Subject: 170 mm racing quadcopter frame with power board

We run FPV racing courses and a club league. Our pilots break frames every week, so we want our own 170 mm racing quadcopter frame, measured motor to motor across the diagonal. It is sold bare with its power board, and pilots add the rest. We expect to sell 3,000 a year and want to pay no more than 15 euros a set. Price comes before the last bit of stiffness, but the craft must hold steady with ordinary flight controller settings.

It must take:
- 4 inch propellers on 1306 to 1806 motors, with M2 screws on 12 to 16 mm circles and up to 4.5 N of thrust each
- a flight controller stack of 36 mm boards on the usual 30.5 mm square of M3 holes, with at least 25 mm of clear height, and a second such square for accessories
- a camera of up to 15 g with an M12 lens holder and M2 holes on a 22 mm square, looking up 30 to 40 degrees
- a 150 g battery on a 20 mm strap, held through 7 g turns
- an SMA antenna socket in a 7.5 mm hole.

Everything added weighs 300 g at most.

The battery has three or four cells, 9.9 to 16.8 V. We need 20 A for each of four speed controllers, 5 V at 3 A, and 9 V at 1 A for the camera and video transmitter, on three cells too.

The bare frame should weigh under 80 g and fit a case pocket of 175 x 155 x 45 mm. It flies outdoors and lands in wet grass. Pilots must be able to open it at the field with one key.

We assume you have a general workshop for metal, plastics and sheet, with machining, presswork, moulding and printing, and the usual outside suppliers for electronics, finishing and fasteners.

# The design

**What the frame has to carry**

The frame has no driven axis; it locates four motors and carries their thrust. The load cases are:
- 4.5 N upward at each motor
- battery pull on the deck: 0.15 kg × 7 × 9.81 = about 10 N
- the camera in the same turn: 0.015 × 7 × 9.81 = about 1 N.

Dimensions run from the centre of the motor pattern, with x across the craft and the nose toward -y.

**Fitting four propellers round a narrow nose**

1. *Motors at x = ±65.5, y = ±54.2 mm.* This gives the 170 mm diagonal. A square pattern would put them at ±60.1. A front motor would then sit 49.7 mm from a nose standoff at (11, -68), but a 50.8 mm propeller radius and a 2.5 mm standoff radius need 53.3 mm. Going wider, to x = 70, leaves 96.4 mm between front and rear motors, and 101.6 mm propellers collide. The chosen pattern leaves 6.7 mm between propellers and 2.9 mm to the front standoffs.

2. *Front and rear arms differ.* The front arms leave the body far forward and sweep only 18 degrees, so their free length is about 50 mm. Along the diagonal it would be 62 mm. The rear arms do follow the diagonal, because the tail narrows to 17 mm and offers no root further back.

**One floor plate, at a club price**

3. *Floor and arms are one piece.* Bolted arms would be cheaper to replace. They need a clamp plate, about 9 g at 36 x 90 x 2 mm, and eight more screws at about 5 g. That adds about a fifth to a 72 g frame, with more pieces to make and fit. The price of one piece is that a broken arm scraps the floor.

4. *Phenolic laminate for all three plates.* 3K carbon fibre laminate is about eight times stiffer, but its sheet price would take too much of the 15 euros. The same outlines can be cut from carbon as a dearer racing grade.

5. *The floor is 3 mm thick.* The worst arm section is at the rear root, beside a stack hole. The moment is 4.5 N × 63.5 mm = 286 N·mm. Taking the hole out of the arm's own width leaves 16.7 mm, so the stress is 286 / (16.7 × 3² / 6) = about 11 MPa, low for this laminate. Stiffness is the real limit. With a modulus near 7 GPa, a 17 mm wide arm 62 mm long rises about 1.3 mm at full thrust. At 2 mm thick it would rise over three times as much; 4 mm would add about 12 g.

6. *Motor seats.* Each 26 mm pad has four radial slots 2.2 mm wide, covering the 12 to 16 mm circles. They are turned 45 degrees to the arm, so the wires leave along it between two screws.

**A bay tall enough for the stack, low enough for the case**

7. *Four standoffs, 5 x 30 mm, aluminium 6061-T6.* Board and insulator take 1.5 mm, leaving 28.5 mm clear, or 26.5 mm below a battery strap that fills its 2 mm slots. A 25 mm standoff would leave 23.5 mm, which is too little. A 40 mm one would make the frame 48.3 mm tall, too much for the pocket.

8. *One screw type at all eight standoff ends.* An M3 x 8 button screw engages 5 mm through the floor and 6 mm through the deck. All eight take a 2 mm key. They are bought with a locking patch against vibration.

9. *The deck is 2 mm thick.* With 10 N at mid-span between standoffs 94.5 mm apart, the weakest section is at the front accessory holes. About 18 mm of width remains there, and the stress is about 18 MPa. The strap passes under the middle of the deck, so it doesn't pull on the narrow strips outside its slots.

**Holding the camera without brackets**

10. *A leaning plate caught between floor and deck.* Brackets would add pieces and screws. Instead, a 1.5 mm plate leaning 35 degrees has a tab in a slot of each main plate. The deck presses on its shoulders and leans it back until both tab tips bear on their slot walls. Each contact has 0.05 mm of interference, which takes out the play in the lean.

11. *The deck's nose is forked.* The camera's line of sight crosses the underside of the deck at about y = -64. A closed nose would block it; the fork is 16 mm wide there.

**Power without a harness**

12. *A 1 mm FR4 board, 85.5 x 36 mm, along the floor.* Loose wiring for 80 A would take up room in the bay and need hand work. The battery lead joins amidships, so half the current runs each way. Two step-down converters give 5 V and 9 V. The 9 V one regulates from 9.5 V up, below the 9.9 V of an empty three-cell battery.

13. *The rear standoffs pass through the board.* Its holes are 5.5 mm, so the standoffs stand on the floor and don't bear on the board.

14. *Glass-epoxy sheet under the board.* A 0.5 mm sheet with silicone adhesive on both faces beds the board and holds it flat. The phenolic floor doesn't conduct, so cheap card would do as a second barrier, but card soaks in wet grass and can scorch in soldering. Glass-epoxy is the board's own material and stands both as well as the board does. It costs more and adds about 1.6 g. It also suits a carbon floor, which does conduct.

**Making 3,000 sets**

- Plates: drilled and routed from sheet. This needs no mould tool to pay off, and one router cuts all three. Tab slots have drilled corners, since a round cutter leaves a radius where the tab must seat.
- Camera plate: shoulders and slots are cut to each lot's measured sheet thickness.
- Standoffs: sawn from drawn bar, faced, drilled, tapped and anodised red.
- Insulator: routed from glass-epoxy sheet, on the same router as the plates.
- Board: four layers of 2 oz copper, made and assembled as a circuit board.
- Bought: eight ISO 7380 M3 x 8 screws.

**Assembly, wiring and opening at the field**

1. Put the floor on jig pins through its stack holes. Stick down the insulator, then the board.
2. Stand the four standoffs on the floor and screw them from below.
3. Slide the camera plate's lower tab into the nose slot.
4. Lower the deck over the upper tab. Drive the rear screws first, then the front pair, which draw the deck down on the camera plate. Tighten all to 0.35 N·m.

The pilot solders the battery and speed controller leads to the board's upper face. A notch in its front edge, 15 x 2.5 mm, passes the camera lead. Four screws take the deck off for service.

**Check against the brief**

- 170 mm diagonal: met, 2 × √(65.5² + 54.2²).
- 4 inch propellers: to be tested with each motor, since they must turn below the deck, whose underside is 30 mm above the arms. The deck overlaps the front propeller circles by about 0.7 mm in plan. The camera plate clears them by at least 1.2 mm at rest; the arms' tilt under thrust has yet to be taken off.
- Case pocket: met, at 157 x 138.5 x 38.3 mm in 175 x 155 x 45 mm.
- Under 80 g: estimated at 72 g; to be weighed.
- Clear height of 25 mm: 26.5 mm between the bare board and the strap; missed over the battery lead's joint, where a 12 AWG core alone takes 2.1 mm and leaves 24.4 mm, so the joint must move out from under the strap; to be tested over the converters' inductors, which may stand 1.5 mm high at most under the stack.
- Camera angle: met, 35 degrees within 30 to 40.
- Motor, stack, accessory, camera, strap and antenna fits: met, by 2.2 mm motor slots and camera holes, 3.2 mm holes on both 30.5 mm squares, 22 mm strap slots and a 7.5 mm antenna hole. The camera's upper screws need button heads at the front, since M2 cap heads would touch the deck.
- Thrust, 300 g payload and battery pull: at most 18 MPa by hand working, or about double at hole edges, against some 100 MPa bending strength; to be tested.
- Steady flight: to be tested. Arm flex is the main cost of choosing phenolic. The arms' natural frequency with motors must be worked out first; if it is too low, the floor must be carbon, as 4 mm phenolic brings 84 g.
- Crashes: not shown; the one-piece arms have to be crash-tested.
- 20 A outputs, 5 V at 3 A and 9 V at 1 A: to be tested on first boards, after working out the copper's heating at 40 A each way.
- Wet grass: to be tested. The insulator takes up hardly any water, but the bay is open. The board still needs a protective coating, and the screws stainless steel.
- One key: to be tested. All eight screws take the same 2 mm key, but the standoffs are round, with no flats to hold, so a tight locking patch may turn one on its lower screw. If so, the lower screws must be bonded in. The patches also wear with repeated opening.
- 15 euros: not costed; quotes are needed before release. Phenolic sheet, routing without moulds and a single screw type serve it; the glass-epoxy insulator works against it.

Other weak spots:
- The main battery path has a surge diode but no fuse. This stays open: the battery lead needs one, or the club must say whether it will race without.
- Only 0.8 mm of deck remains outside the front accessory holes, and 1.1 mm of camera plate beside the window's lobes. Both edges must be widened unless they survive the crash tests.

design.py (build123d, millimetres) builds the pieces and their assembly, and ends with product, the parts list, where each made piece names the folder of its shop programs. Its other words: bodies: what moves as one, the first standing still; joins: how the copies of a body hold; order: each copy with the way it comes from, and how far; show: about six seconds of the product at work; part_of: the larger machine; carries: the load of its use; yearly: how many are made in a year; spec: the ratings, loads, sizes and flows of such a product; tools: tool points with their payload.

FILE: design.py
"""170 mm FPV racing quadcopter frame with its power board. The nose points to -y."""

from math import cos, radians, sin, sqrt, tan

from build123d import *


# Motor pattern
DIAGONAL = 170
MOTOR_X = 65.5
MOTOR_Y = sqrt((DIAGONAL / 2) ** 2 - MOTOR_X**2)
PAD_R = 13
SHAFT_RELIEF_D = 6.5
MOTOR_CIRCLES = (12, 16)  # M2 pitch circles of 1306 to 1806 motors
M2_CLEAR = 2.2
SLOT_TO_ARM = 45  # the motor's wires leave along the arm, between two screws

# Screws: ISO 7380 M3
THREAD_D, PITCH = 3, 0.5
HEAD_D, HEAD_H, HEAD_RIM, HEAD_TOP_D, HEAD_DOME_R = 5.7, 1.65, 0.25, 2.6, 2.9
KEY_AF, KEY_DEPTH = 2, 1.1
SCREW_LENGTH = 8
M3_CLEAR = 3.2
LEAD_IN = 0.3

# Standoffs: four alike, bolted plate to plate
POST_D, BAY_H = 5, 30
POST_X, FRONT_POST_Y, REAR_POST_Y = 11, -68, 26.5
POST_CHAMFER = 0.2
THREAD_DEPTH, CORE_DEPTH, DRILL_POINT = 8, 10, 118

# Bottom plate
BOTTOM_T = 3
BODY_HALF, NOSE_HALF = 18, 13.7
NOSE_Y, NOSE_EDGE_HALF, NOSE_EDGE_R = -71.3, 10.5, 2.5
NOSE_LOBE_R, NOSE_NICK_R, NOSE_BLEND_R = 3.2, 1.5, 6
TAIL_START_Y, TAIL_Y, TAIL_HALF, TAIL_R = 21, 39.5, 8.5, 3  # plate and board share the tail
FRONT_ARM_SWEEP = 18
LEADING_ROOT_Y, LEADING_SWEEP, LEADING_ROOT_R, LEADING_NECK_R = -48.2, 11.5, 3, 30
TRAILING_ROOT_Y, TRAILING_SWEEP, TRAILING_ROOT_R, TRAILING_NECK_R = -26, 22, 5, 25
REAR_ARM_SWEEP = Vector(1, 0).get_angle(Vector(MOTOR_X, MOTOR_Y))
WAIST_HALF, WAIST_TO_MOTOR = 8.5, 41
FLANK_ROOT_R, TAIL_ROOT_R = 10, 3
STACK = 30.5  # standard flight controller pattern, for M3 nylon screws

# Top plate
TOP_T = 2
TOP_WIDE_YS, TOP_WIDE_RS = (-22, 4.5), (150, 20)  # where the taper starts to nose and to tail
TOP_TAIL_Y, TOP_TAIL_HALF, TOP_TAIL_R = 34.3, 12.6, 4
PRONG_R = 3
FORK_Y, FORK_HALF, FORK_FLARE_Y, FORK_R, FORK_FLARE_R = -51, 5, -59, 1.5, 15
TOP_STACK_Y = -10
SLOT_W, STRAP_SLOT_L = 2, 22  # 20 mm battery strap
ANTENNA_D, ANTENNA_Y = 7.5, 28.3  # SMA bulkhead socket
TOP_TIE_X, TOP_TIE_Y, TOP_TIE_L = 6.3, 23.8, 4
VENT_X, VENT_Y, VENT_PITCH, VENT_ROWS = 6.4, -4.8, 18, 3
VENT_TIP, VENT_SIDE, VENT_R = (2.2, 8.6), (3.3, -1.2), 1.6  # two corners of the parallelogram, from its centre

# Camera plate; its y runs up the plate from the lower shoulder.
# The top plate springs down on its shoulders, which leans it back until the tips of both tabs are wedged against their slots' walls.
CAMERA_T, CAMERA_LEAN = 1.5, 35  # shoulders and slots follow the sheet's thickness, which is measured for each lot
CAMERA_W, CAMERA_R = 27, 1
CAMERA_FOOT_Y = -61.7  # where the front face meets the floor of the bay
NIP = 0.05  # interference at each shoulder and at each tab's tip
TAB_W, TAB_SLOT = 10.9, (11, 3.3)
LOWER_TAB_L, UPPER_TAB_L = 3.4, 2.2  # both end inside their plates, so the battery lies on a flat deck
RELIEF_D = 1.5
LENS_Y, LENS_WINDOW, LENS_WINDOW_R = 22, (18, 18.5), 1
LOBE_X, LOBE_D = 9.4, 6
CAMERA_HOLES = 22  # square, for M2 button heads, which clear the top plate
SHIELD_TIP_Y, SHIELD_SIDE_Y, SHIELD_TOP_Y, SHIELD_HALF, SHIELD_R = 1.6, 5.8, 8.9, 6.6, 1.4

# Power board
BOARD_T = 1
BOARD_FRONT_Y, BOARD_FRONT_HALF, BOARD_FRONT_R = -46, 16, 1.5
BOARD_TAPER_Y, BOARD_TAPER_R, BOARD_SHOULDER_R = -37, 25, 12
BOARD_NOTCH, BOARD_NOTCH_R = (15, 2.5), 1  # room for the camera's lead
BOARD_STACK_D = 3.5  # wider than the floor's holes, which locate the stack screws
POST_CLEAR = POST_D + 0.5  # the rear standoffs pass through the board and don't bear on it
INSULATOR_T = 0.5  # with its adhesive

# Levels: the frame rests on the heads of its lower screws
UNDERSIDE_Z = HEAD_H
FLOOR_Z = UNDERSIDE_Z + BOTTOM_T
BOARD_Z = FLOOR_Z + INSULATOR_T
ROOF_Z = FLOOR_Z + BAY_H

# Places that follow from the sizes
LEAN = radians(CAMERA_LEAN)
SHOULDER_LIFT = CAMERA_T * sin(LEAN) - NIP  # the lower shoulder stands on its rear edge
SHOULDER_Y = CAMERA_FOOT_Y + SHOULDER_LIFT * tan(LEAN)
CAMERA_H = (BAY_H + NIP - SHOULDER_LIFT) / cos(LEAN)  # from shoulder to shoulder
LOWER_TIP_Y = SHOULDER_Y - LOWER_TAB_L * sin(LEAN)  # bears on its slot's front wall
UPPER_TIP_Y = SHOULDER_Y + (CAMERA_H + UPPER_TAB_L) * sin(LEAN) + CAMERA_T * cos(LEAN)  # bears on its slot's rear wall
LOWER_SLOT_Y = LOWER_TIP_Y + NIP + TAB_SLOT[1] / 2
UPPER_SLOT_Y = UPPER_TIP_Y - NIP - TAB_SLOT[1] / 2
TAIL_TAPER = Vector(0, 1).get_angle(Vector(TAIL_HALF - BODY_HALF, TAIL_Y - TAIL_START_Y))
FRONT_POSTS = [(side * POST_X, FRONT_POST_Y) for side in (-1, 1)]
REAR_POSTS = [(side * POST_X, REAR_POST_Y) for side in (-1, 1)]
POSTS = FRONT_POSTS + REAR_POSTS
MOTOR_SEATS = [(side * MOTOR_X, y, side * (sweep + SLOT_TO_ARM)) for y, sweep in ((-MOTOR_Y, -FRONT_ARM_SWEEP), (MOTOR_Y, REAR_ARM_SWEEP)) for side in (-1, 1)]
ON_FLOOR = (Align.CENTER, Align.CENTER, Align.MIN)


def corner(sketch, x, y):
    """The corner of a sketch that lies nearest to x, y."""
    return sketch.vertices().sort_by_distance((x, y, 0))[0]


def rear_arm():
    """A rear arm along +x, from the frame's centre: two arcs that run tangent into the motor pad."""
    reach = DIAGONAL / 2
    radius = (WAIST_TO_MOTOR**2 + WAIST_HALF**2 - PAD_R**2) / (2 * (PAD_R - WAIST_HALF))
    centre = Vector(reach - WAIST_TO_MOTOR, WAIST_HALF + radius)
    touch = Vector(reach, 0) + (centre - Vector(reach, 0)).normalized() * PAD_R
    root = centre.Y - sqrt(radius**2 - centre.X**2)
    with BuildSketch() as arm:
        with BuildLine():
            ThreePointArc((0, root), (centre.X, WAIST_HALF), touch)
            ThreePointArc(touch, (reach + PAD_R, 0), (touch.X, -touch.Y))
            ThreePointArc((touch.X, -touch.Y), (centre.X, -WAIST_HALF), (0, -root))
            Line((0, -root), (0, root))
        make_face()
    return arm.sketch


def bottom_outline():
    leading_end = LEADING_ROOT_Y - (MOTOR_X - NOSE_HALF) * tan(radians(LEADING_SWEEP))
    trailing_end = TRAILING_ROOT_Y - (MOTOR_X - BODY_HALF) * tan(radians(TRAILING_SWEEP))
    arm = rear_arm()
    with BuildSketch() as outline:
        # Right half: body and front arm
        Polygon((0, NOSE_Y), (NOSE_EDGE_HALF, NOSE_Y), (NOSE_EDGE_HALF, FRONT_POST_Y), (NOSE_HALF, FRONT_POST_Y), (NOSE_HALF, LEADING_ROOT_Y),
                (MOTOR_X, leading_end), (MOTOR_X, trailing_end), (BODY_HALF, TRAILING_ROOT_Y), (BODY_HALF, TAIL_START_Y), (TAIL_HALF, TAIL_Y), (0, TAIL_Y), align=None)
        fillet(corner(outline, NOSE_EDGE_HALF, NOSE_Y), NOSE_EDGE_R)
        with Locations((POST_X, FRONT_POST_Y)):
            Circle(NOSE_LOBE_R)
        with Locations((MOTOR_X, -MOTOR_Y)):
            Circle(PAD_R)
        add(arm, rotation=REAR_ARM_SWEEP)
        split(bisect_by=Plane.YZ)
        for x, y, radius in (
            (POST_X - NOSE_LOBE_R / 2, NOSE_Y, NOSE_NICK_R),
            (NOSE_HALF, FRONT_POST_Y + NOSE_LOBE_R, NOSE_BLEND_R),
            (NOSE_HALF, LEADING_ROOT_Y, LEADING_ROOT_R),
            (MOTOR_X - PAD_R, leading_end, LEADING_NECK_R),
            (MOTOR_X - PAD_R, trailing_end, TRAILING_NECK_R),
            (BODY_HALF, TRAILING_ROOT_Y, TRAILING_ROOT_R),
            (BODY_HALF, 0, FLANK_ROOT_R),
            (BODY_HALF, TAIL_START_Y, TAIL_ROOT_R),
            (TAIL_HALF, TAIL_Y, TAIL_R),
        ):
            fillet(corner(outline, x, y), radius)
        mirror(about=Plane.YZ)
    return outline.sketch


def motor_seat():
    """Shaft relief and four screw slots."""
    inner, outer = (d / 2 for d in MOTOR_CIRCLES)
    with BuildSketch() as seat:
        Circle(SHAFT_RELIEF_D / 2)
        with PolarLocations((inner + outer) / 2, 4):
            SlotCenterToCenter(outer - inner, M2_CLEAR)
    return seat.sketch


def tab_slot():
    """A slot for a tab of the camera plate, with drilled corners."""
    with BuildSketch() as slot:
        Rectangle(*TAB_SLOT)
        with GridLocations(*TAB_SLOT, 2, 2):
            Circle(RELIEF_D / 2)
    return slot.sketch


def make_bottom_plate():
    """Floor and arms. The floor is closed under the power board"""
    seat, slot = motor_seat(), tab_slot()
    with BuildPart() as plate:
        extrude(bottom_outline(), BOTTOM_T, dir=(0, 0, 1))
        with BuildSketch():
            with Locations(*[Location((x, y), turn) for x, y, turn in MOTOR_SEATS]):
                add(seat)
            with Locations((0, LOWER_SLOT_Y)):
                add(slot)
            with GridLocations(STACK, STACK, 2, 2):
                Circle(M3_CLEAR / 2)
        extrude(amount=BOTTOM_T, mode=Mode.SUBTRACT)
        with Locations(*[Location((x, y, 0), (180, 0, 0)) for x, y in POSTS]):
            CounterSinkHole(M3_CLEAR / 2, M3_CLEAR / 2 + LEAD_IN, counter_sink_angle=90)
    return plate.part


def top_outline():
    front_y, rear_y = TOP_WIDE_YS
    post, shoulder = Vector(POST_X, FRONT_POST_Y), Vector(BODY_HALF, front_y)
    slant = Vector(1, 0).get_angle(shoulder - post) - Vector(1, 0).get_angle(Vector(PRONG_R, sqrt((shoulder - post).length ** 2 - PRONG_R**2)))
    touch = post + Vector(PRONG_R, 0).rotate(Axis.Z, slant)
    inner_x = POST_X - PRONG_R
    with BuildSketch() as outline:
        with BuildLine():
            Polyline(touch, shoulder, (BODY_HALF, rear_y), (TOP_TAIL_HALF, TOP_TAIL_Y), (0, TOP_TAIL_Y),
                     (0, FORK_Y), (FORK_HALF, FORK_Y), (inner_x, FORK_FLARE_Y), (inner_x, FRONT_POST_Y))
            ThreePointArc((inner_x, FRONT_POST_Y), (POST_X, FRONT_POST_Y - PRONG_R), touch)
        make_face()
        for x, y, radius in (
            (BODY_HALF, front_y, TOP_WIDE_RS[0]),
            (BODY_HALF, rear_y, TOP_WIDE_RS[1]),
            (TOP_TAIL_HALF, TOP_TAIL_Y, TOP_TAIL_R),
            (FORK_HALF, FORK_Y, FORK_R),
            (inner_x, FORK_FLARE_Y, FORK_FLARE_R),
        ):
            fillet(corner(outline, x, y), radius)
        mirror(about=Plane.YZ)
    return outline.sketch


def vent():
    tip, side = Vector(VENT_TIP), Vector(VENT_SIDE)
    with BuildSketch() as opening:
        Polygon(side, tip, -side, -tip, align=None)
        fillet(opening.vertices(), VENT_R)
    return opening.sketch


def make_top_plate():
    opening, slot = vent(), tab_slot()
    with BuildPart() as plate:
        extrude(top_outline(), TOP_T, dir=(0, 0, 1))
        with BuildSketch():
            with Locations((VENT_X, VENT_Y)), GridLocations(0, VENT_PITCH, 1, VENT_ROWS):
                add(opening)
            with Locations((STACK / 2, TOP_STACK_Y)):
                SlotOverall(STRAP_SLOT_L, SLOT_W, rotation=90)
            with Locations((TOP_TIE_X, TOP_TIE_Y)):
                SlotOverall(TOP_TIE_L, SLOT_W, rotation=90)
            mirror(about=Plane.YZ)
            with Locations((0, TOP_STACK_Y)), GridLocations(STACK, STACK, 2, 2):
                Circle(M3_CLEAR / 2)
            with Locations((0, ANTENNA_Y)):
                Circle(ANTENNA_D / 2)
            with Locations((0, UPPER_SLOT_Y)):
                add(slot)
        extrude(amount=TOP_T, mode=Mode.SUBTRACT)
        with Locations(*[(x, y, TOP_T) for x, y in POSTS]):
            CounterSinkHole(M3_CLEAR / 2, M3_CLEAR / 2 + LEAD_IN, counter_sink_angle=90)
    return plate.part


def camera_outline():
    with BuildSketch() as outline:
        with Locations((0, -LOWER_TAB_L)):
            Rectangle(TAB_W, LOWER_TAB_L + CAMERA_H + UPPER_TAB_L, align=(Align.CENTER, Align.MIN))
        chamfer(outline.vertices(), LEAD_IN)
        RectangleRounded(CAMERA_W, CAMERA_H, CAMERA_R, align=(Align.CENTER, Align.MIN))
    return outline.sketch


def lens_window():
    """Passes an M12 lens holder."""
    with BuildSketch() as window:
        with Locations((0, LENS_Y)):
            RectangleRounded(*LENS_WINDOW, LENS_WINDOW_R)
            with GridLocations(2 * LOBE_X, 0, 2, 1):
                Circle(LOBE_D / 2)
    return window.sketch


def shield_window():
    with BuildSketch() as window:
        Polygon((0, SHIELD_TIP_Y), (SHIELD_HALF, SHIELD_SIDE_Y), (SHIELD_HALF, SHIELD_TOP_Y), (-SHIELD_HALF, SHIELD_TOP_Y), (-SHIELD_HALF, SHIELD_SIDE_Y), align=None)
        fillet(window.vertices(), SHIELD_R)
    return window.sketch


def make_camera_plate():
    windows = [lens_window(), shield_window()]
    with BuildPart() as plate:
        extrude(camera_outline(), CAMERA_T, dir=(0, 0, 1))
        with BuildSketch():
            add(windows)
            with Locations((0, LENS_Y)), GridLocations(CAMERA_HOLES, CAMERA_HOLES, 2, 2):
                Circle(M2_CLEAR / 2)
            with Locations((0, CAMERA_H / 2)), GridLocations(TAB_W, CAMERA_H, 2, 2):
                Circle(RELIEF_D / 2)
        extrude(amount=CAMERA_T, mode=Mode.SUBTRACT)
    return plate.part


def make_standoff():
    """A round post, tapped M3 at both ends."""
    major, core = THREAD_D / 2, (THREAD_D - PITCH) / 2
    point = core / tan(radians(DRILL_POINT / 2))
    with BuildPart() as post:
        Cylinder(POST_D / 2, BAY_H, align=ON_FLOOR)
        chamfer(post.edges().filter_by(GeomType.CIRCLE), POST_CHAMFER)
        with BuildSketch(Plane.XZ):
            Polygon((0, 0), (major + LEAD_IN, 0), (major, LEAD_IN), (major, THREAD_DEPTH), (core, THREAD_DEPTH), (core, CORE_DEPTH), (0, CORE_DEPTH + point), align=None)
            mirror(about=Plane.XZ.offset(-BAY_H / 2))
        revolve(axis=Axis.Z, mode=Mode.SUBTRACT)
    return post.part


def board_outline():
    notch_x, notch_y = BOARD_NOTCH[0] / 2, BOARD_FRONT_Y + BOARD_NOTCH[1]
    with BuildSketch() as outline:
        Polygon((0, notch_y), (notch_x, notch_y), (notch_x, BOARD_FRONT_Y), (BOARD_FRONT_HALF, BOARD_FRONT_Y), (BODY_HALF, BOARD_TAPER_Y),
                (BODY_HALF, TAIL_START_Y), (TAIL_HALF, TAIL_Y), (0, TAIL_Y), align=None)
        for x, y, radius in (
            (notch_x, notch_y, BOARD_NOTCH_R),
            (notch_x, BOARD_FRONT_Y, BOARD_NOTCH_R),
            (BOARD_FRONT_HALF, BOARD_FRONT_Y, BOARD_FRONT_R),
            (BODY_HALF, BOARD_TAPER_Y, BOARD_TAPER_R),
            (BODY_HALF, TAIL_START_Y, BOARD_SHOULDER_R),
            (TAIL_HALF, TAIL_Y, TAIL_R),
        ):
            fillet(corner(outline, x, y), radius)
        mirror(about=Plane.YZ)
    return outline.sketch


def make_power_board():
    with BuildPart() as board:
        extrude(board_outline(), BOARD_T, dir=(0, 0, 1))
        with GridLocations(STACK, STACK, 2, 2):
            Hole(BOARD_STACK_D / 2)
        with Locations(*REAR_POSTS):
            Hole(POST_CLEAR / 2)
    return board.part


def make_insulator():
    with BuildPart() as sheet:
        extrude(board_outline(), INSULATOR_T, dir=(0, 0, 1))
        with BuildSketch():
            with GridLocations(2 * BODY_HALF, STACK, 2, 2):
                SlotCenterToCenter(2 * BODY_HALF - STACK, BOARD_STACK_D)
            with Locations(Location(REAR_POSTS[1], TAIL_TAPER) * Location((POST_CLEAR / 2, 0))):
                SlotCenterToCenter(POST_CLEAR, POST_CLEAR)
            mirror(about=Plane.YZ)
        extrude(amount=INSULATOR_T, mode=Mode.SUBTRACT)
    return sheet.part


def make_screw():
    with BuildPart() as screw:
        with BuildSketch(Plane.XZ):
            with BuildLine():
                Polyline((HEAD_TOP_D / 2, HEAD_H), (0, HEAD_H), (0, -SCREW_LENGTH), (THREAD_D / 2 - LEAD_IN, -SCREW_LENGTH), (THREAD_D / 2, LEAD_IN - SCREW_LENGTH),
                         (THREAD_D / 2, 0), (HEAD_D / 2, 0), (HEAD_D / 2, HEAD_RIM))
                RadiusArc((HEAD_TOP_D / 2, HEAD_H), (HEAD_D / 2, HEAD_RIM), HEAD_DOME_R)
            make_face()
        revolve(axis=Axis.Z)
        with BuildSketch(Plane.XY.offset(HEAD_H)):
            RegularPolygon(KEY_AF / 2, 6, major_radius=False)
        extrude(amount=-KEY_DEPTH, mode=Mode.SUBTRACT)
    return screw.part


if __name__ == "__main__":
    post, screw = make_standoff(), make_screw()
    camera_place = Location((0, SHOULDER_Y, FLOOR_Z + SHOULDER_LIFT), (90 - CAMERA_LEAN, 0, 0)) * Location((0, 0, -CAMERA_T))
    assembly = Compound(children=[
        Location((0, 0, UNDERSIDE_Z)) * make_bottom_plate(),  # Bottom plate-1
        Location((0, 0, FLOOR_Z)) * make_insulator(),  # Insulator-1
        Location((0, 0, BOARD_Z)) * make_power_board(),  # Power board-1
        *[Location((x, y, FLOOR_Z)) * post for x, y in POSTS],  # Standoff
        camera_place * make_camera_plate(),  # Camera plate-1
        Location((0, 0, ROOF_Z)) * make_top_plate(),  # Top plate-1
        *[Location((x, y, ROOF_Z + TOP_T)) * screw for x, y in POSTS],  # Screw
        *[Location((x, y, UNDERSIDE_Z), (180, 0, 0)) * screw for x, y in POSTS],  # Screw
    ])

FLIGHT_LAMINATE = "3K carbon fibre laminate"
LAMINATE = "phenolic laminate"
INSULATION = "FR4"
WEAVE = "#454145 plastic"
UP, DOWN = [0, 0, 1], [0, 0, -1]
THRUST, BATTERY_LOAD = 4.5, 10  # newtons: one 4 inch rotor, and a 150 g battery at about 7 g

product = {
    "name": "170 mm FPV racing quadcopter frame",
    "yearly": 3000,
    "part_of": "racing quadcopter",  # the buyer adds motors, controllers, camera, battery and its lead
    "pieces": {
        "Bottom plate": {"folder": "bottom_plate", "material": LAMINATE, "finish": WEAVE},
        "Top plate": {"folder": "top_plate", "material": LAMINATE, "finish": WEAVE},
        "Camera plate": {"folder": "camera_plate", "material": LAMINATE, "finish": WEAVE},
        "Standoff": {"folder": "standoff", "material": "aluminium 6061-T6", "finish": "#d0182f anodised aluminium",
                     "threads": [{"male": False, "d": THREAD_D, "pitch": PITCH, "from": [0, 0, z], "to": [0, 0, z + way * THREAD_DEPTH]} for z, way in ((0, 1), (BAY_H, -1))]},
        "Power board": {"folder": "power_board", "material": "FR4", "finish": "black plastic"},  # black solder mask with gold pads
        "Insulator": {"folder": "insulator", "material": INSULATION, "finish": "black plastic"},  # neutral, addition-cured silicone adhesive on both faces
        "Screw": {"bought": f"ISO7380 M3x{SCREW_LENGTH}", "finish": "blackened steel"},  # bought with a nylon locking patch on the thread (DIN 267-28)
    },
    "bodies": {"frame": []},
    "joins": [["Insulator-1", "Bottom plate-1", "glue"], ["Power board-1", "Insulator-1", "glue"]],  # the buyer's four stack screws then clamp the board as well
    "order": [
        {"put": ["Bottom plate-1"]},
        {"put": ["Insulator-1"], "from": UP, "travel": 10},  # insulator and board go down over jig pins in the four stack holes
        {"put": ["Power board-1"], "from": UP, "travel": 10},
        {"put": ["Standoff-1", "Standoff-2", "Standoff-3", "Standoff-4"], "from": UP, "travel": 10},
        {"put": ["Screw-5", "Screw-6", "Screw-7", "Screw-8"], "from": DOWN, "travel": 15},
        {"put": ["Camera plate-1"], "from": [0, sin(LEAN), cos(LEAN)], "travel": 45},
        {"put": ["Top plate-1"], "from": UP, "travel": 10},
        {"put": ["Screw-3", "Screw-4"], "from": UP, "travel": 15},  # all screws to 0.35 N m; the rear pair fixes the top plate
        {"put": ["Screw-1", "Screw-2"], "from": UP, "travel": 15},  # and the front pair draws it down on the camera plate
    ],
    # The frame is sold without motors, so it has no drives, cables or moving joints. Its rails are in the board's copper:
    #   battery, 3 or 4 cells, 9.9 to 16.8 V: J1 on the board's upper face to the four speed controller outputs J2 to J5, 20 A each, the capacitor pads J12 and the arm lights;
    #     a surge diode but no fuse on this path, as on racing craft; the tail pads J10 lie behind the 0.5 A resettable fuse F1
    #   5 V, 3 A, from the step-down converter U1: flight controller J6, receiver J11
    #   9 V, 1 A, from the step-down converter U2, which holds it down to 9.5 V in: camera J8 (0.15 A), video transmitter J9 (0.85 A)
    "show": [{"light": False, "seconds": 1}, {"light": True, "seconds": 5}],
    "tools": [{"on": "Bottom plate-1", "at": [0, 0, FLOOR_Z], "payload_kg": 0.3}],
    "carries": [{"on": ["Top plate-1"], "newtons": BATTERY_LOAD}],
    "spec": {
        "grams": 72,
        "size": [2 * (MOTOR_X + PAD_R), MOTOR_Y + PAD_R - NOSE_Y, ROOF_Z + TOP_T + HEAD_H],
        "volts": 16.8,
        "mates": [["Bottom plate-1", f"holes {STACK}"], ["Power board-1", f"holes {STACK}"], ["Top plate-1", f"holes {STACK}"], ["Camera plate-1", f"holes {CAMERA_HOLES}"]],
        "loads": [{"on": "Bottom plate-1", "newtons": THRUST, "way": UP, "at": [x, y, FLOOR_Z]} for x, y, _ in MOTOR_SEATS],  # in flight the payload's inertia bears against them
    },
}
